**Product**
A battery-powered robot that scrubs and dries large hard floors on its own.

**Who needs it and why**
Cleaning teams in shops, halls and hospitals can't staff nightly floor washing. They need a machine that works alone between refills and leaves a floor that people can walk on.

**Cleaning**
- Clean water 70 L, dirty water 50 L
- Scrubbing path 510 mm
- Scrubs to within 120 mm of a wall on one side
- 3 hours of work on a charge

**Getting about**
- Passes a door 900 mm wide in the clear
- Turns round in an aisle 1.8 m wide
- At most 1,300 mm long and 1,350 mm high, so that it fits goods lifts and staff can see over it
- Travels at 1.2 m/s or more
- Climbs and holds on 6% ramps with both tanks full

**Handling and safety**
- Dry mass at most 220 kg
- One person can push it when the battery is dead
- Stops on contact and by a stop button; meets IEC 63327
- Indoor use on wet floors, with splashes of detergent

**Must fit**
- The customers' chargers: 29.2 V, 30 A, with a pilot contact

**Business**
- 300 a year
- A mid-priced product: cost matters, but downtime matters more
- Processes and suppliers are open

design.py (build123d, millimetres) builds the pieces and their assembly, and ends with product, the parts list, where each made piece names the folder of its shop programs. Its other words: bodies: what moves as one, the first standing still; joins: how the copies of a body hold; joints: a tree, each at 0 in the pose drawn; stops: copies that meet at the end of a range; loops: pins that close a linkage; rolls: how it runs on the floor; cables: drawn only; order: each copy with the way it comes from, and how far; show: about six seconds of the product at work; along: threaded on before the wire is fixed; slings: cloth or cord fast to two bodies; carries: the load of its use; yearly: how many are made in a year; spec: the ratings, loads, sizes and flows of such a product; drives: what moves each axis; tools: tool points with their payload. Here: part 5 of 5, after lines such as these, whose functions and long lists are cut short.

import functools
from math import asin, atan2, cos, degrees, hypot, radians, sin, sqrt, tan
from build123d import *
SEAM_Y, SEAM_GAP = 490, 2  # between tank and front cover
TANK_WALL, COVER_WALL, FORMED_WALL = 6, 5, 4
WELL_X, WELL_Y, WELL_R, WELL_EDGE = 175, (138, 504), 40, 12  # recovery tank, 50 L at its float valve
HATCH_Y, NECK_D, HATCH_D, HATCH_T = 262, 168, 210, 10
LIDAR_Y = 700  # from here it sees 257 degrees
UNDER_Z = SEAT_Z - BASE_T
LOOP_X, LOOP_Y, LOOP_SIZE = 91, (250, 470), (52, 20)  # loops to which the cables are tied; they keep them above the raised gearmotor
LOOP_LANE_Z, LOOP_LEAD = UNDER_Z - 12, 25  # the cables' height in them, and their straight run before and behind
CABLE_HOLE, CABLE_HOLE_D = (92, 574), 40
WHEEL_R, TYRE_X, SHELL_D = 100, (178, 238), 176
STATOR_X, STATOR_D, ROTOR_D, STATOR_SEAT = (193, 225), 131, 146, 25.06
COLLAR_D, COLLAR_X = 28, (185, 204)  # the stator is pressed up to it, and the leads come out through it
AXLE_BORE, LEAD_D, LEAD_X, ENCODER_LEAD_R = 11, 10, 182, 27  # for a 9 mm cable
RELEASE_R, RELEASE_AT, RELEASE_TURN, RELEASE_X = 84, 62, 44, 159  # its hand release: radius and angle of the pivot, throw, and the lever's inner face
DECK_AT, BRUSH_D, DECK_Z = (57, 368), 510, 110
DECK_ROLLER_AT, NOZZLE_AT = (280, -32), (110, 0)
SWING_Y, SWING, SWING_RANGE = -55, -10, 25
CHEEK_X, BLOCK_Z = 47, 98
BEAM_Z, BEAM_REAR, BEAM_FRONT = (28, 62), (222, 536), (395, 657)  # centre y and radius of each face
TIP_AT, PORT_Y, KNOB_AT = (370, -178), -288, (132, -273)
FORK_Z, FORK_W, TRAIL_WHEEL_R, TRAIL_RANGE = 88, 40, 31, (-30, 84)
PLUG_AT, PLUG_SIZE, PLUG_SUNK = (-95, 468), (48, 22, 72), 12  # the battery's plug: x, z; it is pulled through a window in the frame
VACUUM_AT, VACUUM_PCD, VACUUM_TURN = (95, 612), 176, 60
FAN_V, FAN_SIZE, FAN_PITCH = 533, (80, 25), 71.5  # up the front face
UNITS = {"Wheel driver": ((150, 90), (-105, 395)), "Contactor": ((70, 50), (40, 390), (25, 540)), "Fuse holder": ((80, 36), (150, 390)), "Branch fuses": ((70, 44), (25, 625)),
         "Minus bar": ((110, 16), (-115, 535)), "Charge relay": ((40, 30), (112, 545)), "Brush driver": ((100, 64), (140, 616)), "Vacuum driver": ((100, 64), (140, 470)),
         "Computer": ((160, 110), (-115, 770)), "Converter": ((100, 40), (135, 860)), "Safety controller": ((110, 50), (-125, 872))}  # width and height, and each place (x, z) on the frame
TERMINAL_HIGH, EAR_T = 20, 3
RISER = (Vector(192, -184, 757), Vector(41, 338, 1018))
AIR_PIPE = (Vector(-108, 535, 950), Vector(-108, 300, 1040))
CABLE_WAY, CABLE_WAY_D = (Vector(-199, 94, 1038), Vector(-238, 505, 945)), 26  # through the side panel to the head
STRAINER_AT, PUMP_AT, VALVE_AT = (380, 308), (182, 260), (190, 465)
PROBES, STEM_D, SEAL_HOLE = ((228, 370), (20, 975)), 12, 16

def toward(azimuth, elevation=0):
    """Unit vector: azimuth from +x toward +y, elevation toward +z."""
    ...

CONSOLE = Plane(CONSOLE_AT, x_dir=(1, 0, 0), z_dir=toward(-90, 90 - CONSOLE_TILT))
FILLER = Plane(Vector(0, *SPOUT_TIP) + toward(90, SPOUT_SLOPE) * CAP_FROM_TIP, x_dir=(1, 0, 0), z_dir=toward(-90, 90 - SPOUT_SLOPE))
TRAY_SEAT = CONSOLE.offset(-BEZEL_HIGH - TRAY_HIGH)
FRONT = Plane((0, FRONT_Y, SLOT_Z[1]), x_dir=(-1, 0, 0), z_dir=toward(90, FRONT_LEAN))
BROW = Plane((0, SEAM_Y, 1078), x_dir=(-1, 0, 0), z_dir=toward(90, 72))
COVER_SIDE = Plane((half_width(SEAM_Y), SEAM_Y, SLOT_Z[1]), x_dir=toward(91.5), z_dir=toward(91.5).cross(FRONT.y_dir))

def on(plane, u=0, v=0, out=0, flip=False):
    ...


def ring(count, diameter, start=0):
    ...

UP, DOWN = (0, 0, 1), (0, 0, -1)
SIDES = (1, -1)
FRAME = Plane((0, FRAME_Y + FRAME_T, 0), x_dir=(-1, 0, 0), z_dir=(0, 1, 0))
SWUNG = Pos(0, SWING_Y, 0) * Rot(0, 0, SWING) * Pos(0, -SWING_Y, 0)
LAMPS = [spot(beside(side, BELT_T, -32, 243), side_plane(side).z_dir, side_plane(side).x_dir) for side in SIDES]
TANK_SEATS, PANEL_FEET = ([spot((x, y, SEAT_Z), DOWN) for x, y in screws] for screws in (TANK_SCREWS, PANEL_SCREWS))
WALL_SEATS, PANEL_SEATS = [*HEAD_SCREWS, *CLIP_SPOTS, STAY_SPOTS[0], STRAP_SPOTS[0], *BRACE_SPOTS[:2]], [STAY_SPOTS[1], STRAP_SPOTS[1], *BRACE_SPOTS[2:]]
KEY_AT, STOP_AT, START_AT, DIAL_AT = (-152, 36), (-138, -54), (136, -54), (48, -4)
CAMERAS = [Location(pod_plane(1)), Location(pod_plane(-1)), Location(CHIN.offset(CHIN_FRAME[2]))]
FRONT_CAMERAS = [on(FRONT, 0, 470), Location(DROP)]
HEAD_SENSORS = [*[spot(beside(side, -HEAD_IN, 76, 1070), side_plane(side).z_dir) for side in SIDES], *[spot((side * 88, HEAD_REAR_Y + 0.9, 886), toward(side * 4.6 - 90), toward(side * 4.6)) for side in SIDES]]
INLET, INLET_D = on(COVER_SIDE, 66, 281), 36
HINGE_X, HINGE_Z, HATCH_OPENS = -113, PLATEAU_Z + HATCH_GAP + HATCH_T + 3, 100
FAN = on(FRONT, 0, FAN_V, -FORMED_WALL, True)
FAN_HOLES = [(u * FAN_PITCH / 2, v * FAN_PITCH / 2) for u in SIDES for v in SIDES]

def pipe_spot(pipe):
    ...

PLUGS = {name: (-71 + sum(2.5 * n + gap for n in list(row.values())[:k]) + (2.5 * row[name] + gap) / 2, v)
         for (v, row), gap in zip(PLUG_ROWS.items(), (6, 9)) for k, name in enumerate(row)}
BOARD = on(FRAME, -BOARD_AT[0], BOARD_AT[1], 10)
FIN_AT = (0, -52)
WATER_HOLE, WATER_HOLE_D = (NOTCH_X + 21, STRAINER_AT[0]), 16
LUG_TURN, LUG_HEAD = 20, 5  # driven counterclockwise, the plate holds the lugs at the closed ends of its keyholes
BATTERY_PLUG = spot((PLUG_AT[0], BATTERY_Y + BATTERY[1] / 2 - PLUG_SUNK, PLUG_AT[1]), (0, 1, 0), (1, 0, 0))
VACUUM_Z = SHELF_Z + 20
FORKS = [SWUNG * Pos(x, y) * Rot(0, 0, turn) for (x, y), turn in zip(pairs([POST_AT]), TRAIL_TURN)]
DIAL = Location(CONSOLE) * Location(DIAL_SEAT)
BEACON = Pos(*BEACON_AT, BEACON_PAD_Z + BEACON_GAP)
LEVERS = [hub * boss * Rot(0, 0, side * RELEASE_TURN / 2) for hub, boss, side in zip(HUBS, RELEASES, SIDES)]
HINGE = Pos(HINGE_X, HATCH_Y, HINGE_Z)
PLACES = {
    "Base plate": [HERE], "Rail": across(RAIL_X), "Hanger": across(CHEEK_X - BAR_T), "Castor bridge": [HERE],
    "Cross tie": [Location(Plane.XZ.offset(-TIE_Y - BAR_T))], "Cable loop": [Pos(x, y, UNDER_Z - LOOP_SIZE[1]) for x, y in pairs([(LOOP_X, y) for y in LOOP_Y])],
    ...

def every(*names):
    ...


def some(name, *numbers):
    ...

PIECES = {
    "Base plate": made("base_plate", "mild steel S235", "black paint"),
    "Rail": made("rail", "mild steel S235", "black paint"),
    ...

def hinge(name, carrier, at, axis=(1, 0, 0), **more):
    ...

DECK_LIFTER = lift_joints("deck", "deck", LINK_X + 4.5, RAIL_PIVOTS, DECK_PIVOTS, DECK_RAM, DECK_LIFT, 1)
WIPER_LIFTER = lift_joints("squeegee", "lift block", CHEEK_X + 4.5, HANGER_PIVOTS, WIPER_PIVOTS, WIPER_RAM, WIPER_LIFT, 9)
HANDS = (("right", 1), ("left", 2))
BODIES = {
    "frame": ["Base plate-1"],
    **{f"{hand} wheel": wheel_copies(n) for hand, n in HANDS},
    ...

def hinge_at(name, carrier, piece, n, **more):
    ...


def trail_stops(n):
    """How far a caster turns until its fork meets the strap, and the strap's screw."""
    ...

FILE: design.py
JOINTS = [
    *[hinge(f"{hand} wheel", "frame", ((3 - 2 * n) * sum(TYRE_X) / 2, 0, WHEEL_R), (-1, 0, 0)) for hand, n in HANDS],
    *[hinge_at(f"{hand} castor", "frame", "Swivel fork", n) for hand, n in HANDS], *[hinge_at(f"{hand} castor wheel", f"{hand} castor", "Castor wheel", n) for hand, n in HANDS],
    *[hinge(f"{hand} release", "frame", LEVERS[n - 1].position, (-1, 0, 0), range=[0, RELEASE_TURN], holds_by=[f"Release lever-{n}", f"Brake-{n}"]) for hand, n in HANDS],
    *DECK_LIFTER[1], hinge("brush", "deck", (*DECK_AT, DECK_Z), UP), hinge_at("deck roller", "deck", "Roller", 3),
    *WIPER_LIFTER[1], hinge("squeegee", "lift block", (0, SWING_Y, BLOCK_Z - 20), UP, range=[-SWING_RANGE - SWING, SWING_RANGE - SWING], holds_by="load"),
    *[hinge(f"{hand} trail", "squeegee", (FORKS[n - 1] * Pos(0, 0, FORK_Z)).position, UP, range=sorted(trail_stops(n)), holds_by="load") for hand, n in HANDS],
    *[hinge_at(f"{hand} trail wheel", f"{hand} trail", "Trail wheel", n) for hand, n in HANDS], *[hinge_at(f"{hand} tip roller", "squeegee", "Roller", n) for hand, n in HANDS],
    hinge("hatch", "frame", HINGE.position, (0, -1, 0), range=[0, HATCH_OPENS], holds_by="hand"),
]


def joined(how, host, *guests):
    return [[guest, host, how] for guest in guests]


def hub_joins(n):
    return [*joined("press", f"Axle-{n}", f"Stator-{n}", f"Lead seal-{n}", f"Bearing inner-{2 * n - 1}"), [f"Encoder board-{n}", f"Stator-{n}", "glue"],
            *joined("press", f"Wheel shell-{n}", f"Bearing outer-{2 * n - 1}", f"Shaft seal-{n}", f"Brake hub-{n}"), *joined("glue", f"Wheel shell-{n}", f"Rotor-{n}", f"Tyre-{n}"),
            [f"Bearing outer-{2 * n}", f"Wheel cover-{n}", "press"], [f"Encoder ring-{n}", f"Wheel cover-{n}", "glue"], [f"Brake seal-{n}", f"Brake-{n}", "press"]]


TANK_INSERTS = [*every("Tank insert")[:len(TANK_SEATS)], *every("Wall insert")[:len(WALL_SEATS)]]
PANEL_INSERTS = [insert for insert in every("Tank insert", "Wall insert") if insert not in TANK_INSERTS]

# Screws in metal that have no nut or locking patch are set with medium threadlocker.
JOINS = [
    *joined("weld", "Base plate-1", *every("Rail", "Hanger", "Castor bridge", "Clevis", "Cable loop")), *joined("weld", "Cross tie-1", *every("Rail")),
    *joined("snap", "Base plate-1", *every("Floor grommet", "Hose grommet")),
    *[[f"Pin clip-{n}", f"Clevis pin-{n}", "snap"] for n in (1, 2, 3, 4)], *hub_joins(1), *hub_joins(2),
    ["Marker lamp-1", "Right belt-1", "snap"], ["Marker lamp-2", "Left belt-1", "snap"], *joined("glue", "Rear belt-1", *every("Sensor pod")), *joined("snap", "Rear belt-1", *some("Twin sensor", 1, 2)),
    *[[f"Link bush-{first + k + end}", f"{piece}-{k + 1}", "press"] for piece, first in (("Deck link", 1), ("Wiper link", 9)) for k in range(4) for end in (0, 4)],
    *joined("weld", "Deck plate-1", *every("Splash ring", "Deck lug", "Right skirt rail", "Left skirt rail", "Deck float lug")), ["Nozzle-1", "Deck plate-1", "snap"], ["Drive flange-1", "Brush hub-1", "weld"],
    *joined("weld", "Lift floor-1", *every("Lift cheek", "Stop post", "Float lug")), *[[f"Stop sleeve-{n}", f"Stop post-{n}", "press"] for n in (1, 2)],
    ["Swing hub-1", "Carrier-1", "weld"], *joined("press", "Swing hub-1", *every("Swing bush")),
    ["Latch-1", "Right strap-1", "weld"], *joined("glue", "Beam-1", *every("Spigot", "End dam")), *joined("press", "Pickup hose-1", "Spigot-1", "Lower elbow-1"), *[[f"Reflector-{n}", f"Castor fork-{n}", "glue"] for n in (1, 2)],
    *[[f"Fork hub-{n}", f"Castor fork-{n}", "weld"] for n in (1, 2)], *[[f"Fork bush-{k}", f"Fork hub-{(k + 1) // 2}", "press"] for k in (1, 2, 3, 4)],
    *joined("weld", "Main tank-1", *every("Riser sleeve", "Drain sleeve")), *joined("weld", "Recovery tank-1", *every("Air pipe", "Drain pipe")),  # each from outside, on the bench
    *joined("press", "Main tank-1", *TANK_INSERTS), *joined("press", "Side panel-1", *PANEL_INSERTS), *joined("press", "Recovery tank-1", *every("Well insert")),
    *joined("press", "Top cover-1", *every("Lid insert", "Strap insert")),  # all inserts go in hot, and the melt fills their knurls and grooves
    *joined("snap", "Main tank-1", *every("Tank seal")), *joined("snap", "Recovery tank-1", "Well seal-1", "Riser seal-1"), ["Neck seal-1", "Recovery tank-1", "press"],
    ["Riser pipe-1", "Riser seal-1", "press"], ["Debris basket-1", "Riser pipe-1", "snap"],
    ["Strainer-1", "Tank seal-1", "press"], ["Clean probe-1", "Tank seal-2", "press"], ["Dirty probe-1", "Well seal-1", "press"],
    ["Fill cap-1", "Main tank-1", "snap"],  # a quarter turn brings its lugs under the wall
    ["Cap gasket-1", "Fill cap-1", "press"], ["Float valve-1", "Air pipe-1", "snap"], *joined("glue", "Hatch-1", "Hatch gasket-1", "Strike-1"), ["Drain clamp-1", "Drain hose-1", "clamp"],
    ["Lower elbow-1", "Upper elbow-1", "glue"], *joined("press", "Suction hose-1", "Riser pipe-1", "Upper elbow-1"), *joined("press", "Drain hose-1", "Drain pipe-1", "Drain cap-1"), *joined("press", "Air hose-1", "Air pipe-1", "Vacuum motor-1"),
    ["Battery pad-1", "Battery strap-1", "glue"], ["Battery plug-1", "Battery-1", "press"], ["Muffler-1", "Vacuum motor-1", "press"],
    *joined("snap", "Bumper housing-1", *some("Twin sensor", 3, 4, 5, 6)), ["Bumper strip-1", "Bumper housing-1", "glue"],
    *joined("glue", "Front cover-1", "Visor-1", "Camera fin-1", "Front seal-1"), ["Recorder-1", "Camera fin-1", "snap"],
    *joined("press", "Head-1", *every("Head insert", "Glazing cord")), *joined("snap", "Head-1", *every("Round sensor", "Rear sensor")), ["Side window-1", "Glazing cord-1", "press"],
    *joined("glue", "Console tray-1", *every("Hand pad")), ["Display-1", "Console bezel-1", "glue"], ["Camera hub-1", "Display-1", "glue"],
    *joined("glue", "Beacon base-1", "Beacon gasket-1", "Beacon lens-1"), ["Dial-1", "Console bezel-1", "snap"],
    ["Key-1", "Key switch-1", "press"], ["Stop button-1", "Stop switch-1", "press"], ["Start button-1", "Start switch-1", "press"],  # each moves inside its bought unit
]


def put(copies_, way=None, travel=60, **more):
    return {"put": [copies_] if isinstance(copies_, str) else list(copies_), **({"from": [round(v, 5) for v in way], "travel": travel} if way else {}), **more}


def along(name, *numbers, travel=45, way=1):
    """Each copy comes in along its own axis; those that come the same way share a step."""
    steps = {}
    for n in numbers or range(1, len(PLACES[name]) + 1):
        steps.setdefault(tuple(round(way * v, 5) + 0.0 for v in PLACES[name][n - 1].z_axis.direction), []).append(f"{name}-{n}")
    return [put(names, axis, travel) for axis, names in steps.items()]


def heat_set(inserts):
    return [step for name, number in (insert.split("-") for insert in inserts) for step in along(name, int(number))]


def group(name, steps, way, travel, **more):
    return [{"group": name, "steps": steps}, put(f"@{name}", way, travel, **more)]


def hub_steps(hand, n):
    out, inward = (3 - 2 * n, 0, 0), (2 * n - 3, 0, 0)
    bearing = lambda k: [f"Bearing inner-{k}", f"Bearing outer-{k}"]
    core = [put(f"Axle-{n}"), put(f"Lead seal-{n}", inward, 20), put(f"Stator key-{n}", DOWN, 15), put(f"Stator-{n}", out), put(f"Encoder board-{n}", out)]
    cover = [put(f"Wheel cover-{n}"), put(bearing(2 * n), inward), put(f"Encoder ring-{n}", inward), put(f"Cover seal-{n}", inward)]
    brake = [put([f"Brake-{n}", f"Release lever-{n}"]), put(f"Brake seal-{n}", out, 15)]
    wheel = [put(f"Wheel shell-{n}"), put(f"Brake hub-{n}", inward, 30), put(f"Tyre-{n}", out, 70), put(bearing(2 * n - 1), out, 70), put(f"Rotor-{n}", out),
             *group(f"{hand} stator", core, out, 160), put(f"Shaft seal-{n}", inward, 70), *group(f"{hand} cover", cover, out, 30), *along("Cover screw", *range(8 * n - 7, 8 * n + 1)), *group(f"{hand} brake", brake, inward, 90)]
    return [*group(f"{hand} hub", wheel, out, 170, turn={"at": [0, 0, WHEEL_R], "axis": [1, 0, 0], "angle": 30}), put(f"Axle cap-{n}", DOWN, 20), *along("Clamp screw", n, n + 2), *along("Brake screw", n, travel=130)]


def link_steps(piece, first):
    return [{"group": f"{piece} {k + 1}", "steps": [put(f"{piece}-{k + 1}"), *along("Link bush", first + k, first + k + 4, travel=12)]} for k in range(4)]


def ram_steps(n):
    aside = -PLACES["Pin clip"][n - 1].x_axis.direction
    out = [[0, -22 if n == 1 else -50, 0], [0, 0, -300]] if n % 2 else [[0, 60, 0]] if n == 4 else [[0, 0, 150]]
    return [put(f"Clevis pin-{n}", path=[[-36, 0, 0], *out]), put(f"Pin clip-{n}", path=[list(aside * 22), [20 * (n < 3), 0, 0], *out] if n == 1 else [list(aside * 22), *out])]


def swung(x, y):
    return (Rot(0, 0, SWING) * Pos(x, y)).position


def through_console(name, n, way=1):
    """A fastener inside the head comes in by the opening under the console."""
    place = PLACES[name][n - 1]
    lift = place.z_axis.direction * 30 * way
    return put(f"{name}-{n}", path=[list(lift), list(TRAY_SEAT.offset(-50).origin - place.position - lift), list(CONSOLE.z_dir * 200)])


def trail_steps(hand, n):
    steps = [put(f"Castor fork-{n}"), put(f"Fork hub-{n}", DOWN), *along("Fork bush", 2 * n - 1, 2 * n, travel=20), *along("Fork knob", n), *along("Fork nut", n), *along("Reflector", n),
             put(f"Trail wheel-{n}", DOWN), *along("Trail axle", n, travel=60), *along("Trail nut", n)]
    return group(f"{hand} trail", steps, UP, 95)


def through_neck(name, pipe, aside):
    """A cage comes down through the recovery tank's neck, and snaps onto the end of its pipe."""
    off = (pipe[1] - pipe[0]).normalized() * 15
    return put(f"{name}-1", path=[list(off), [aside, 0, 0], [0, HATCH_Y - pipe[1].Y - 2 * off.Y, 0], [0, 0, 260]])


CHASSIS = [put("Base plate-1"), put(every("Rail", "Hanger", "Clevis", "Cable loop"), DOWN), put(every("Castor bridge", "Cross tie"), DOWN, 120), put(every("Axle block"), DOWN, 120), *along("Block screw")]
TANK_STEPS = [put("Main tank-1"), *heat_set(TANK_INSERTS), *along("Riser sleeve", travel=420, way=-1), *along("Drain sleeve", travel=100),
              *along("Tank seal"), *along("Clean probe"), *along("Strainer"), *along("Hose clip"), *along("Clip screw"),
              *group("side panel", [put("Side panel-1"), *heat_set(PANEL_INSERTS)], (-1, 0, 0), 60), put(every("Panel brace"), (1, 1, 0)), *along("Brace screw", travel=250)]
WELL_STEPS = [put("Recovery tank-1"), *along("Well insert"), *along("Air pipe", travel=260, way=-1), *along("Drain pipe", travel=70), *along("Drain clamp"), *along("Well seal"), *along("Dirty probe", travel=80), *along("Riser seal"),
              through_neck("Float valve", AIR_PIPE, 95), put("Neck seal-1", UP, 30)]
COUPLING_STEPS = [put("Drive plate-1"), *along("Lug clip"), *along("Lug screw"), *along("Flex mount"), *group("brush hub", [put("Brush hub-1"), put("Drive flange-1", DOWN)], UP, 40), *along("Flex screw")]
DECK_STEPS = [put("Deck plate-1"), put(every("Deck lug", "Deck float lug"), UP), put(every("Splash ring", "Right skirt rail", "Left skirt rail"), DOWN),
              *[put(f"{hand} {part}-1", (side, 0, 0)) for part in ("skirt", "skirt strap") for hand, side in zip(("Right", "Left"), SIDES)], *along("Skirt screw"),
              *group("gearmotor", [put(every("Gearmotor", "Gear shaft")), put("Shaft key-1", (1, 0, 0), 12)], UP, 50), *along("Gear screw"),
              *group("coupling", COUPLING_STEPS, DOWN, 60), put("Hub washer-1", DOWN), *along("Hub screw"), *along("Nozzle"),
              put(["Actuator-1", "Actuator rod-1"], UP), *along("Slot bush", 1, way=-1, travel=10), *along("Slot bush", 2, travel=10), *ram_steps(2)]
BLOCK_STEPS = [put("Lift floor-1"), put(every("Lift cheek", "Stop post", "Float lug"), UP), put(every("Stop sleeve"), DOWN), put(["Actuator-2", "Actuator rod-2"], UP, 110),
               *along("Slot bush", 3, way=-1, travel=10), *along("Slot bush", 4, travel=6), *ram_steps(4)]
BEAM_STEPS = [put("Beam-1"), *along("Spigot"), put(every("End dam"), DOWN), put("Front blade-1", swung(0, 1)), put("Front strap-1", swung(0, 1)), put("Rear blade-1", swung(0, -1)), put("Left strap-1", swung(0, -1)),
              *group("latch", [put("Right strap-1"), put("Latch-1", swung(0, -1))], swung(0, -1), 40), *along("Blade screw"), put(some("Roller", 1, 2), UP), *along("Roller screw", 1, 2),
              *along("Post washer", 1, 2), put(every("Castor post"), UP), *trail_steps("right", 1), *trail_steps("left", 2), *along("Post washer", 3, 4), *along("Post washer", 5, 6), *along("Post knob")]
SHELF_STEPS = [put("Vacuum shelf-1"), *along("Buffer"), *along("Buffer nut"), put("Vacuum motor-1", UP, 120), *along("Buffer screw"), *along("Muffler")]
FRAME_STEPS = [put("Front frame-1"), *along("Board spacer"), *along("Control board"), *along("Board screw"),
               put(every(*UNITS), (0, 1, 0)), *along("Unit screw"), *group("shelf", SHELF_STEPS, (0, 1, 0), 230), put("Cover bracket-1", (0, 1, 0), 230), *along("Shelf screw")]
COVER_STEPS = [put("Front cover-1"), *along("Visor"), put("Camera fin-1", BROW.z_dir), *along("Recorder"), *along("Depth camera", 4, 5), *along("Camera screw", 7, 8, 9, 10), put("Front seal-1", (0, -1, 0)),
               put(every("Inlet", "Flap"), COVER_SIDE.z_dir), *along("Inlet screw"),
               put(every("Fan", "Fan rotor"), FAN.z_axis.direction), *along("Fan screw"),
               *[put(f"Fan nut-{k + 1}", path=[list(FAN.z_axis.direction * 9), list(FAN.x_axis.direction * u), list(FAN.z_axis.direction * 60)]) for k, (u, _) in enumerate(FAN_HOLES)]]
HEAD_STEPS = [put("Head-1"), *along("Head insert"), *along("Depth camera", 1, 2, 3), *along("Camera screw", 1, 2, 3, 4, 5, 6), *along("Round sensor"), *along("Rear sensor"), *along("Glazing cord"), *along("Side window"),
              *group("beacon", [put(every("Beacon base", "Beacon lens")), put("Beacon gasket-1", DOWN)], UP, 60), through_console("Beacon washer", 1, -1), through_console("Panel nut", 4), put("Grab bar-1", UP),
              *along("Cover washer", 13, 14, travel=340), *along("Bar screw", travel=360)]
BEZEL_STEPS = [put("Console bezel-1"), *along("Display", way=-1), *along("Camera hub"), *[put(every(*unit), CONSOLE.z_dir) for unit in (("Key switch", "Key"), ("Stop switch", "Stop button"), ("Start switch", "Start button"))],
               *along("Panel nut", 1, 2, 3), put(every("Dial", "Dial knob"), DIAL.z_axis.direction)]
LID_STEPS = [put("Top cover-1"), *along("Lid insert"), *along("Strap insert"), *along("Catch magnet"), *group("hatch", [put("Hatch-1"), put(every("Hatch gasket", "Strike"), DOWN)], UP, 30),
             put(every("Hinge foot", "Hinge leaf"), UP), *along("Hinge screw"), *along("Leaf screw")]
ORDER = [
    *CHASSIS, *along("Floor grommet"), *along("Hose grommet"),
    *link_steps("Wiper link", 9), *[put(f"@Wiper link {k + 1}", (SIDES[k % 2], 0, 0), 30) for k in range(4)], *along("Pivot screw", 9, 10, 11, 12, travel=220),
    *group("lift block", BLOCK_STEPS, DOWN, 200), *along("Pivot screw", 13, 14, 15, 16, travel=220), *ram_steps(3), put("Upper elbow-1", UP), put("Lower elbow-1", DOWN),
    *link_steps("Deck link", 1), *[put(f"@Deck link {k + 1}", (SIDES[k % 2], 0, 0), 150) for k in range(4)], *along("Pivot screw", 1, 2, 3, 4, travel=150),
    put("Battery tray-1", UP), *group("main tank", TANK_STEPS, UP, 60), *along("Tank washer", travel=250), *along("Tank screw", travel=250),
    *[put([f"{name}-{n}" for name in ("Castor plate", "Swivel fork", "Castor wheel")], DOWN) for n in (1, 2)], *along("Castor screw", travel=110),
    put(every("Pump", "Water valve"), DOWN, 250), *along("Pump screw", travel=250),
    put("Right belt-1", (1, 0, 0), 120), put("Left belt-1", (-1, 0, 0), 120), put("Rear belt-1", (0, -1, 0)), *along("Belt screw", travel=270), *along("Marker lamp"), *along("Sensor pod"), *along("Twin sensor", 1, 2),
    *group("deck", DECK_STEPS, DOWN, 250), *along("Pivot screw", 5, 6, 7, 8, travel=220), *ram_steps(1), put("Roller-3", UP), *along("Roller screw", 3), *along("Jam nut", travel=15),
    put(every("Brush", "Bristles"), DOWN, 70, turn={"at": [*DECK_AT, 0], "axis": UP, "angle": LUG_TURN}),
    put("Battery-1", UP, 850), *group("battery strap", [put("Battery strap-1"), put("Battery pad-1", DOWN)], UP, 850), *along("Strap screw", travel=850),
    *group("recovery tank", WELL_STEPS, UP, 620), *along("Riser pipe", travel=620, way=-1), through_neck("Debris basket", RISER, -65),
    put("Drain hose-1", in_place="threaded"), *hub_steps("right", 1), *hub_steps("left", 2),
    *group("carrier", [put("Carrier-1"), put("Swing hub-1", UP), *along("Swing bush")], DOWN, 60), *along("Swing screw", travel=60), put("Swing nut-1", path=[[0, 0, 12], [-14, 0, 0], [0, -160, 0]]),
    *group("beam", BEAM_STEPS, DOWN, 70), *along("Beam knob"),
    *group("front frame", FRAME_STEPS, None, 0, path=[[0, 0, 3], [0, 260, 0]]), *along("Foot screw"), put(some("Spacer", 1, 2), UP), *along("Spacer screw", 1, 2),
    *along("Cover washer", 15, 16), *along("Well screw"), put("Air hose-1", in_place="threaded"), *along("Battery plug", travel=90),
    *along("Lidar"), *along("Lidar screw"), *along("Spacer", 3, 4, 5, 6), *group("bumper", [put("Bumper housing-1"), put("Bumper strip-1", DOWN)], None, 0, path=[[0, 0, 24], [0, 320, 0]]),
    *along("Cover washer", 1, 2, 3, 4), *along("Spacer screw", 3, 4, 5, 6), *along("Twin sensor", 3, 4, 5, 6),
    *group("top cover", LID_STEPS, UP, 150), *along("Lid strap"), *along("Lid screw"), *group("front cover", COVER_STEPS, (0, 1, 0), 300), *along("Front washer"), *along("Front screw"),
    *group("head", HEAD_STEPS, (0, -1, 0), 320), *[through_console(name, n + k) for n in (1, 2, 3, 4) for name, k in (("Cover washer", 4), ("Head screw", 0))],
    *group("tray", [put("Console tray-1"), *along("Hand pad")], CONSOLE.z_dir, 40), *along("Cover washer", 9, 10, 11, 12), *along("Tray screw"),
    *group("bezel", BEZEL_STEPS, CONSOLE.z_dir, 50), *along("Bezel screw"),
    *group("fill cap", [put("Fill cap-1"), put("Cap gasket-1", in_place="opened")], FILLER.z_dir, 40, turn={"at": list(FILLER.origin), "axis": list(FILLER.z_dir), "angle": 90}),
    *[put(f"{name} hose-1", in_place="threaded") for name in ("Pickup", "Suction")], put("Drain cap-1", UP, 24),
]


def cable(d, *corners, finish="black rubber", to="frame", moving=0, bow=False):
    """Straight runs between corners, with bends of 3.5 diameters; the last corners ride on the body named, and the one before them may hang free in a bow."""
    points = [Vector(c) for c in corners]
    ways = [(b - a).normalized() for a, b in zip(points, points[1:])]
    leans = [0, *[tan(radians(a.get_angle(b)) / 2) for a, b in zip(ways, ways[1:])], 0]
    room = [(b - a).length / (leans[k] + leans[k + 1] + 1e-9) for k, (a, b) in enumerate(zip(points, points[1:]))]
    stations = [(0, points[0], ways[0])]
    for k in range(1, len(points) - 1):
        if bow and k == len(points) - moving - 1:
            continue
        reach = leans[k] * min(room[k - 1], room[k], 3.5 * d)
        stations += [(k, points[k] - ways[k - 1] * reach, ways[k - 1]), (k, points[k] + ways[k] * reach, ways[k])]
    stations.append((len(points) - 1, points[-1], ways[-1]))
    kept = [s for s, after in zip(stations, [*stations[1:], None]) if after is None or (after[1] - s[1]).length > 1]
    return {"d": d, "finish": finish, "through": [[to if k >= len(points) - moving else "frame", [round(v, 2) for v in point], [round(v, 4) for v in way]] for k, point, way in kept]}


def terminal(name, x, lane, n=1):
    """Out of a unit's terminal strip, forward to the lane at that y."""
    (_, high), (middle, z) = UNITS[name][0], UNITS[name][n]
    return [(middle + x, y, z - high / 2 - 6) for y in (FRAME.origin.Y + TERMINAL_HIGH, lane)]


def plug(name, lane, x=0):
    point = (BOARD * Pos(PLUGS[name][0] - x, PLUGS[name][1], 3)).position
    return [point, (point.X, lane, point.Z)]


def pole(x, lane):
    """Out of the battery's plug."""
    return [(PLUG_AT[0] + x, y, PLUG_AT[1]) for y in (BATTERY_PLUG.position.Y + PLUG_SIZE[2], lane)]


def jumper(d, start, end, *corners, **more):
    """From one terminal or plug to another, by way of corners (x, z) in the first one's lane."""
    return cable(d, *start, *[(x, start[-1][1], z) for x, z in corners], *end[::-1], **more)


def into(place, deep, lead):
    """Straight into the back of a unit that stands at place."""
    return [(place * Pos(0, 0, -deep - lead)).position, (place * Pos(0, 0, -deep)).position]


def through_floor(start, side, across_, along_, low):
    """From a plug or terminal down past the bracket and through a grommet, in which each cable has a place of its own."""
    (px, lane, pz), x, y = Vector(start[-1]), side * (CABLE_HOLE[0] + 10 * across_), CABLE_HOLE[1] + 10 * along_
    clear = px if abs(px) > 66 else -66
    return [*start, (clear, lane, 500), (clear, lane, 450), (x, lane, 400), (x, y, 330), (x, y, low)]


def through_loops(x):
    """Rearward through both loops of one side."""
    return [(x, LOOP_Y[1] + LOOP_LEAD, LOOP_LANE_Z), (x, LOOP_Y[0] - LOOP_LEAD, LOOP_LANE_Z)]


def through_panel(start, k, far):
    """Six cables lie in a ring in its holes."""
    mouth = pipe_spot(CABLE_WAY[::-1]) * Pos(ring(6, 15)[k])
    corner = (mouth * Pos(0, 0, -40 - 6 * k)).position
    return [*start, (corner.X, corner.Y, 880), corner, (mouth * Pos(0, 0, far)).position]


def console(u, v, out):
    return CONSOLE.from_local_coords((u, v, out))


def chassis_cables(side, brake, lever, lamp, rear, flank, front):
    """What each side of the chassis has, with their lanes: wheel motor and encoder, brake and its lever's switch, marker lamp and three range sensors."""
    k, sensors, boss = int(side < 0), PLACES["Twin sensor"], toward(90 - RELEASE_AT) * RELEASE_R
    x = lambda *points: [(side * px, py, pz) for px, py, pz in points]
    driver = [*terminal("Wheel driver", 13, 564)] if k else [*terminal("Wheel driver", 32, 620), (92, 620, 352), (92, 564, 352)]
    coils, lead, gland = (sum(STATOR_X) - STATOR_X[1] + COLLAR_X[1]) / 2, WHEEL_R + ENCODER_LEAD_R, WHEEL_R + boss.Y + 19
    return [cable(9, *driver, *x((92, 564, 242), *through_loops(92), (92, 130, 246), (66, 50, 150), (66, 0, WHEEL_R), (LEAD_X, 0, WHEEL_R), (coils, 0, WHEEL_R + coils - LEAD_X), (coils, 0, WHEEL_R + 40))),
            cable(3, *x((COLLAR_X[1] - 1, 0, lead), (STATOR_X[1], 0, lead))),
            cable(4, *through_floor(plug("Brakes", brake, 2.5 * side), side, 1, -1, 252), *x(*through_loops(104), (104, 170, 252), (112, 130, 224), (147, boss.X, 212), (147, boss.X, gland))),
            cable(3, *through_floor(terminal("Safety controller", 5 * side, lever), side, 1.6, -0.5, 252), *x(*through_loops(109), (109, 172, 252), (116, 133, 224), (153, boss.X, 212), (153, boss.X, gland))),
            cable(4, *through_floor(plug("Lamps", lamp, 2 * side), side, 0, 0, 236), *x((99, 535, 236), *through_loops(99), (99, 150, 236), (108, 100, 229), (150, 70, 229), (185, -29, 243)), into(LAMPS[k], 12, 0)[1]),
            cable(4, *through_floor(plug("Rear sonar", rear, 2.5 * side), side, -1, 0, 256), *x((63, 558, 256), *through_loops(77), (82, -70, 256), (104, -110, 228), (140, -125, 228)), *into(sensors[k], 20, 40)),
            cable(4, *through_floor(plug("Front sonar", flank, 6 * side), side, 0, 1, 226), *x((150, 610, 226)), *into(sensors[2 + k], 20, 40)),
            cable(4, *through_floor(plug("Front sonar", front, 2 * side), side, -1, 1, 218), *x((120, 630, 218)), *into(sensors[4 + k], 20, 50))]


RED, WHITE = "red rubber", "white plastic"
STRAINER_OUT = (*WATER_HOLE, STRAINER_AT[1] - 27.5)

# Rails. Each power cable is a single core, and each return is a cable of its own to the minus bar.
#   25.6 V from the battery's plug -> 100 A main fuse -> two contactors in series -> branch fuses, in 25 mm2 (10 mm). From there:
#     50 A, 10 mm2 (7 mm): wheel driver, 2 x 15 A, 2 x 35 A for seconds.  40 A, 6 mm2 (6 mm): brush driver, 22 A.  30 A, 6 mm2: vacuum driver, 20 A.
#     10 A, 2.5 mm2 (4 mm): the control board's SAFE rail, for both brakes (0.8 A each), both lift actuators (2.5 A each), pump and valve.
#   25.6 V -> 7.5 A control fuse -> control board, whose relay the key switch closes -> safety controller, lamps, beacon, probes,
#     12 V 1 A for the range sensors, and the converter. Each of the board's outputs has a fuse of its own.
#   12 V, 10 A from the converter -> fan and computer, which feeds display, lidar, the front cameras (5 V by USB) and the head's camera hub.
#   Inlet, 29.2 V 30 A, 6 mm2 -> charge relay -> 40 A fuse. The charger's pilot closes the relay, so the inlet is dead without it; the battery's own board guards its cells.
# Wheel motors: wheel driver, a 9 mm cable through each axle (3 x 2.5 mm2, Hall and encoder pairs). Brush and vacuum motor: their drivers, 2 x 4 mm2.
# The safety controller holds both contactors in, and reads back their mirror contacts. It drops them, which cuts all five drives and sets the brakes,
#   if either contact of the stop button opens, the safety edge is pressed, cut or shorted, a brake's lever is thrown, or the charge relay is closed.
#   The switch at each brake's lever has a 3 mm cable (2 x 0.25 mm2) to an input of its own; it opens when the lever is thrown, as a cut cable does.
#   Once the robot stands with the edge pressed, it closes them again for as long as both encoders show it backing off at under 0.1 m/s.
#   Without power, the lever behind each wheel lifts its brake, and the robot can be pushed. The brush stops before the deck is raised.
# Key, start button, dial, level probes and range sensors: inputs of the control board. CAN joins computer, board, safety controller, drivers and battery.
# Under the base plate the cables are tied to the loops; the brush motor's hangs below them in a free bow.
CABLES = [
    jumper(10, pole(13, 586), terminal("Fuse holder", -26, 586), finish=RED), jumper(10, pole(-13, 578), terminal("Minus bar", -45, 578)),
    jumper(10, terminal("Fuse holder", -10, 637), terminal("Contactor", -22, 637), (89, 355), finish=RED),
    jumper(10, terminal("Contactor", 22, 609), terminal("Contactor", -22, 609, 2), (68, 512), finish=RED),
    jumper(10, terminal("Contactor", 22, 599, 2), terminal("Branch fuses", -6, 599), finish=RED),
    jumper(7, terminal("Branch fuses", -27, 565), terminal("Wheel driver", 45, 565), (-65, 500), finish=RED),
    jumper(7, terminal("Wheel driver", -66, 566), terminal("Minus bar", -25, 566)),
    jumper(6, terminal("Branch fuses", 25, 565), terminal("Brush driver", -12, 565), finish=RED),
    jumper(6, terminal("Brush driver", -42, 583), terminal("Minus bar", 47, 583)),
    jumper(6, terminal("Branch fuses", 25, 595), terminal("Vacuum driver", 14, 595), finish=RED),
    jumper(6, terminal("Vacuum driver", -19, 557), terminal("Minus bar", 34, 557), (-62, 476)),
    jumper(4, terminal("Branch fuses", -21, 565), plug("Safe", 565, -2.5), finish=RED), jumper(4, plug("Safe", 551, 2.5), terminal("Minus bar", 20, 551)),
    jumper(4, terminal("Fuse holder", 19, 588), plug("Supply", 588, -2.5), (-62, 476), finish=RED),
    jumper(4, plug("Supply", 550, 2.5), terminal("Minus bar", 40, 550)),
    cable(6, *into(INLET * Pos(0, 8), 26, 24)[::-1], *terminal("Charge relay", 12, 559)[::-1], finish=RED),
    jumper(6, terminal("Charge relay", 4, 558), terminal("Fuse holder", 9, 558), finish=RED),
    cable(6, *into(INLET * Pos(0, -8), 26, 22)[::-1], (80, 611, 570), *terminal("Minus bar", 27, 611)[::-1]),
    cable(3, *into(INLET * Pos(8, 0), 26, 37)[::-1], *terminal("Charge relay", -4, 552)[::-1]),
    jumper(3, terminal("Charge relay", -12, 600), terminal("Safety controller", 24, 600), (-56, 686)),
    jumper(4, terminal("Contactor", 0, 596), terminal("Safety controller", 36, 596), (-70, 479)),
    jumper(4, terminal("Contactor", 0, 577, 2), terminal("Safety controller", 30, 577), (-60, 678)),
    jumper(4, terminal("Wheel driver", -16, 606), terminal("Safety controller", -33, 606)),
    jumper(4, plug("Safety", 575), terminal("Safety controller", -48, 575)),
    cable(9, *terminal("Vacuum driver", 24, 590), (172, 590, 655), (VACUUM_AT[0] + 40, VACUUM_AT[1], 655)),
    cable(9, *through_floor(terminal("Brush driver", -29, 578), 1, -1, -1, UNDER_Z), (84, 564, 163), (105, 460, 163), (DECK_AT[0] + 6, 460, 163), to="deck", moving=2, bow=True),
    jumper(5, plug("Converter", 576), terminal("Converter", -10, 576), (-42, 680), (-27, 740), (30, 834)),
    cable(5, *terminal("Converter", -36, 555), (-10, 555, 834), (-20, 578, 770), *terminal("Computer", 63, 578)[::-1]),
    cable(3, *terminal("Converter", 20, 600), (120, 670, 850), *[on(FRONT, -FAN_SIZE[0] / 2 - u, FAN_V, -FORMED_WALL - 12).position for u in (30, 0)]),
    jumper(4, plug("Computer", 550), terminal("Computer", 47, 550)),
    jumper(4, plug("Drives", 586), terminal("Brush driver", -36, 586)), jumper(4, terminal("Brush driver", 36, 552), terminal("Vacuum driver", 35, 552)),
    jumper(4, terminal("Vacuum driver", -42, 576), terminal("Wheel driver", 64, 576), (39, 406)),
    jumper(4, terminal("Wheel driver", -16, 561), pole(0, 561)),
    *chassis_cables(1, 571, 632, 683, 601, 690, 619), *chassis_cables(-1, 578, 612, 556, 573, 572, 589),
    cable(4, *through_floor(plug("Pump", 619), 1, 1, 0, 240), (160, 591, 222), (227, 500, 249), (239, 400, 243), (245, 240, 243), (PUMP_AT[0] + 24.5, 240, 243)),
    cable(4, *through_floor(plug("Valve", 626), 1, 1, 1, 230), (150, 600, 230), (VALVE_AT[0], 540, 228), (VALVE_AT[0], VALVE_AT[1] + 14, 228)),
    cable(5, *through_floor(plug("Deck lift", 556), -1, -1, -1, 250), *through_loops(-83), (-84, 174, 250), (-70, 139, 212), (-34, 152, 204), to="deck actuator", moving=2),
    cable(5, *through_floor(plug("Squeegee lift", 594), -1, 1, 1, 231), (-72, 535, 231), *through_loops(-72), (-27, 40, 243), (-18, -80, 248), (-18, -104.5, 211), to="squeegee actuator", moving=1),
    cable(4, *through_floor(terminal("Safety controller", 15, 584), -1, 1, 0, 236), (-150, 582, 229), (-250, 570, 200), (-250, 535, 100), (-281, 535, 81), (-281, 566, 81)),
    cable(4, *plug("Clean probe", 571), (-63, 571, 601), (84, 571, 509), (PROBES[0][0], 571, 401), (PROBES[0][0], 545, PROBES[0][1]), (PROBES[0][0], SEAM_Y + 14, PROBES[0][1])),
    cable(4, *plug("Dirty probe", 590), (-66, 590, 720), (PROBES[1][0], 560, 880), (PROBES[1][0], 560, PROBES[1][1]), (PROBES[1][0], WELL_Y[1] + 16, PROBES[1][1])),
    cable(5, *terminal("Computer", -7, 589), (-77, 589, 400), (-20, 575, 325), (0, 580, 291), (0, LIDAR_Y - 38, 291)),
    cable(4, *terminal("Computer", 72, 579), *into(FRONT_CAMERAS[0], 20, 24)), cable(4, *terminal("Computer", 36, 578), (-74, 578, 689), *into(FRONT_CAMERAS[1], 20, 17)),
    cable(4, *terminal("Computer", 72, 577), (-51, 577, 930), *into(on(BROW, *FIN_AT), -12, 70), *into(PLACES["Recorder"][0], 18, 6)[1:]),
    cable(7, *through_panel(terminal("Computer", -65, 592), 0, 490), console(-40, 20, -110), console(-40, 20, -25)),
    cable(5, *through_panel(terminal("Computer", -72, 598), 2, 475), console(26, -12, -120), console(26, -12, -39)),
    cable(5, *through_panel(plug("Console", 606), 3, 468), console(-100, -10, -110), console(-100, -10, -26), console(KEY_AT[0] + 40, KEY_AT[1], -26), console(KEY_AT[0] + 7, KEY_AT[1], -26)),
    cable(5, *through_panel(terminal("Safety controller", -19, 557), 4, 474), console(-100, -45, -110), console(-100, -45, -26), console(STOP_AT[0] + 7, STOP_AT[1], -26)),
    cable(3, *through_panel(plug("Beacon", 609), 1, 469), *into(BEACON, 16, 47)),
    cable(4, *through_panel(plug("Head sonar", 583), 5, 463), (-165, 49, 1085), *into(HEAD_SENSORS[1], 18, 37)),
    cable(4, *into(HEAD_SENSORS[1] * Pos(0, 6), 18, 24)[::-1], (-120, -80, 960), *into(PLACES["Rear sensor"][1], 18, 40)),
    cable(4, *into(PLACES["Rear sensor"][1] * Pos(0, 6), 18, 25)[::-1], *into(PLACES["Rear sensor"][0] * Pos(0, 6), 18, 25)),
    cable(4, *into(PLACES["Rear sensor"][0], 18, 40)[::-1], (120, -80, 960), *into(HEAD_SENSORS[0], 18, 50)),
    *[cable(4, console(u, 8, -39), console(u, 8, -100), *into(place, 20, 30)) for u, place in zip((74, 42, 58), CAMERAS)],
    cable(3, console(KEY_AT[0], KEY_AT[1] - 7, -26), console(KEY_AT[0], 0, -26), console(-115, -20, -36), console(-100, -76, -36), console(START_AT[0], -76, -22), console(START_AT[0], START_AT[1] - 7, -22)),
    cable(3, console(START_AT[0], START_AT[1] + 7, -22), console(START_AT[0], DIAL_AT[0], -12), *into(DIAL * Pos(0, -7), 16, 0)[1:]),
    cable(8, STRAINER_OUT, (*WATER_HOLE, 232), (PUMP_AT[0] + 14, 360, 228), (PUMP_AT[0] + 14, PUMP_AT[1] + 64, 228), finish=WHITE),  # clean water: strainer, pump, valve, nozzle
    cable(8, (PUMP_AT[0] - 14, PUMP_AT[1] + 64, 245), (PUMP_AT[0] - 14, 370, 245), (VALVE_AT[0], 410, 254), (VALVE_AT[0], VALVE_AT[1] - 18, 254), finish=WHITE),
    cable(8, (VALVE_AT[0] + 6, VALVE_AT[1] + 18, 254), (VALVE_AT[0] + 6, 530, 254), (205, 530, 196), (190, 420, 196), (DECK_AT[0] + NOZZLE_AT[0], DECK_AT[1], 165), (DECK_AT[0] + NOZZLE_AT[0], DECK_AT[1], DECK_Z + 22), finish=WHITE, to="deck", moving=2),
]

product = {
    "name": "Autonomous floor scrubber-dryer, 70 L",
    "yearly": 300,
    "pieces": PIECES, "bodies": BODIES, "joins": JOINS, "joints": JOINTS, "loops": DECK_LIFTER[2] + WIPER_LIFTER[2], "order": ORDER, "cables": CABLES,
    "stops": [*[{"joint": "squeegee", "at": way * SWING_RANGE - SWING, "between": ["Carrier-1", f"Stop sleeve-{n}"]} for n, way in enumerate(SIDES, 1)],
              *[{"joint": f"{hand} trail", "at": at, "between": [f"Castor fork-{n}", other]} for hand, n in HANDS for at, other in zip(trail_stops(n), (f"{hand.title()} strap-1", f"Blade screw-{n}"))],
              *[{"joint": f"{hand} release", "at": at, "between": [f"Release lever-{n}", f"Brake-{n}"]} for hand, n in HANDS for at in (0, RELEASE_TURN)],
              {"joint": "hatch", "at": 0, "between": ["Strike-1", "Catch magnet-1"]}, {"joint": "hatch", "at": HATCH_OPENS, "between": ["Hinge leaf-1", "Hinge foot-1"]}],
    "slings": [["Pickup hose-1", "squeegee", "frame"]],  # a soft hose that is fast to both and carries nothing
    "drives": [*[{"joint": f"{hand} wheel", "by": [f"Stator-{n}", f"Rotor-{n}"], "rated": 17, "peak": 40, "speed": 802, "brake": True} for hand, n in HANDS],
               {"joint": "brush", "by": ["Gearmotor-1", "Gear shaft-1"], "rated": 22, "peak": 44, "speed": 1080},
               *[{"joint": f"{name} lift", "by": [f"Actuator-{n}", f"Actuator rod-{n}"], "rated": 1000, "peak": 1200, "speed": 8} for name, n in (("deck", 1), ("squeegee", 2))]],
    "rolls": {"along": [0, 1, 0], "wheels": [*[[f"{hand} wheel", f"Tyre-{n}"] for hand, n in HANDS], *[[f"{hand} castor wheel", f"Castor wheel-{n}"] for hand, n in HANDS]]},
    "tools": [{"on": "Main tank-1", "at": [0, 170, 620], "payload_kg": 120}],  # 70 L of clean and 50 L of dirty water
    "carries": [{"on": ["Main tank-1"], "newtons": 1180}],
    "show": [{"move": {"deck lift": DECK_LIFTER[1][-1]["range"][1], "squeegee lift": WIPER_LIFTER[1][-1]["range"][1]}, "seconds": 1},
             {"move": {"deck lift": 0, "squeegee lift": 0, "brush": 360}, "seconds": 1},
             {"move": {"roll": 500, "brush": 1800, "squeegee": 22, "right trail": 30, "left trail": 30}, "seconds": 2, "steady": True},
             {"move": {"roll": 900, "brush": 2880, "squeegee": 0, "right trail": 0, "left trail": 0}, "seconds": 1.5, "steady": True},
             {"move": {"hatch": 95}, "seconds": 1}, {"move": {"hatch": 0}, "seconds": 0.7}],
    "spec": {"size": [1160, 810, 1210], "grams": 199000, "volts": 25.6, "watts": 850, "run_hours": 3,
             "flows": [{"of": "air", "in": list((SWUNG * Pos(0, PORT_Y, BEAM_Z[1] - 12)).position), "out": [*VACUUM_AT, VACUUM_Z + 70], "bore": 20}]},
}
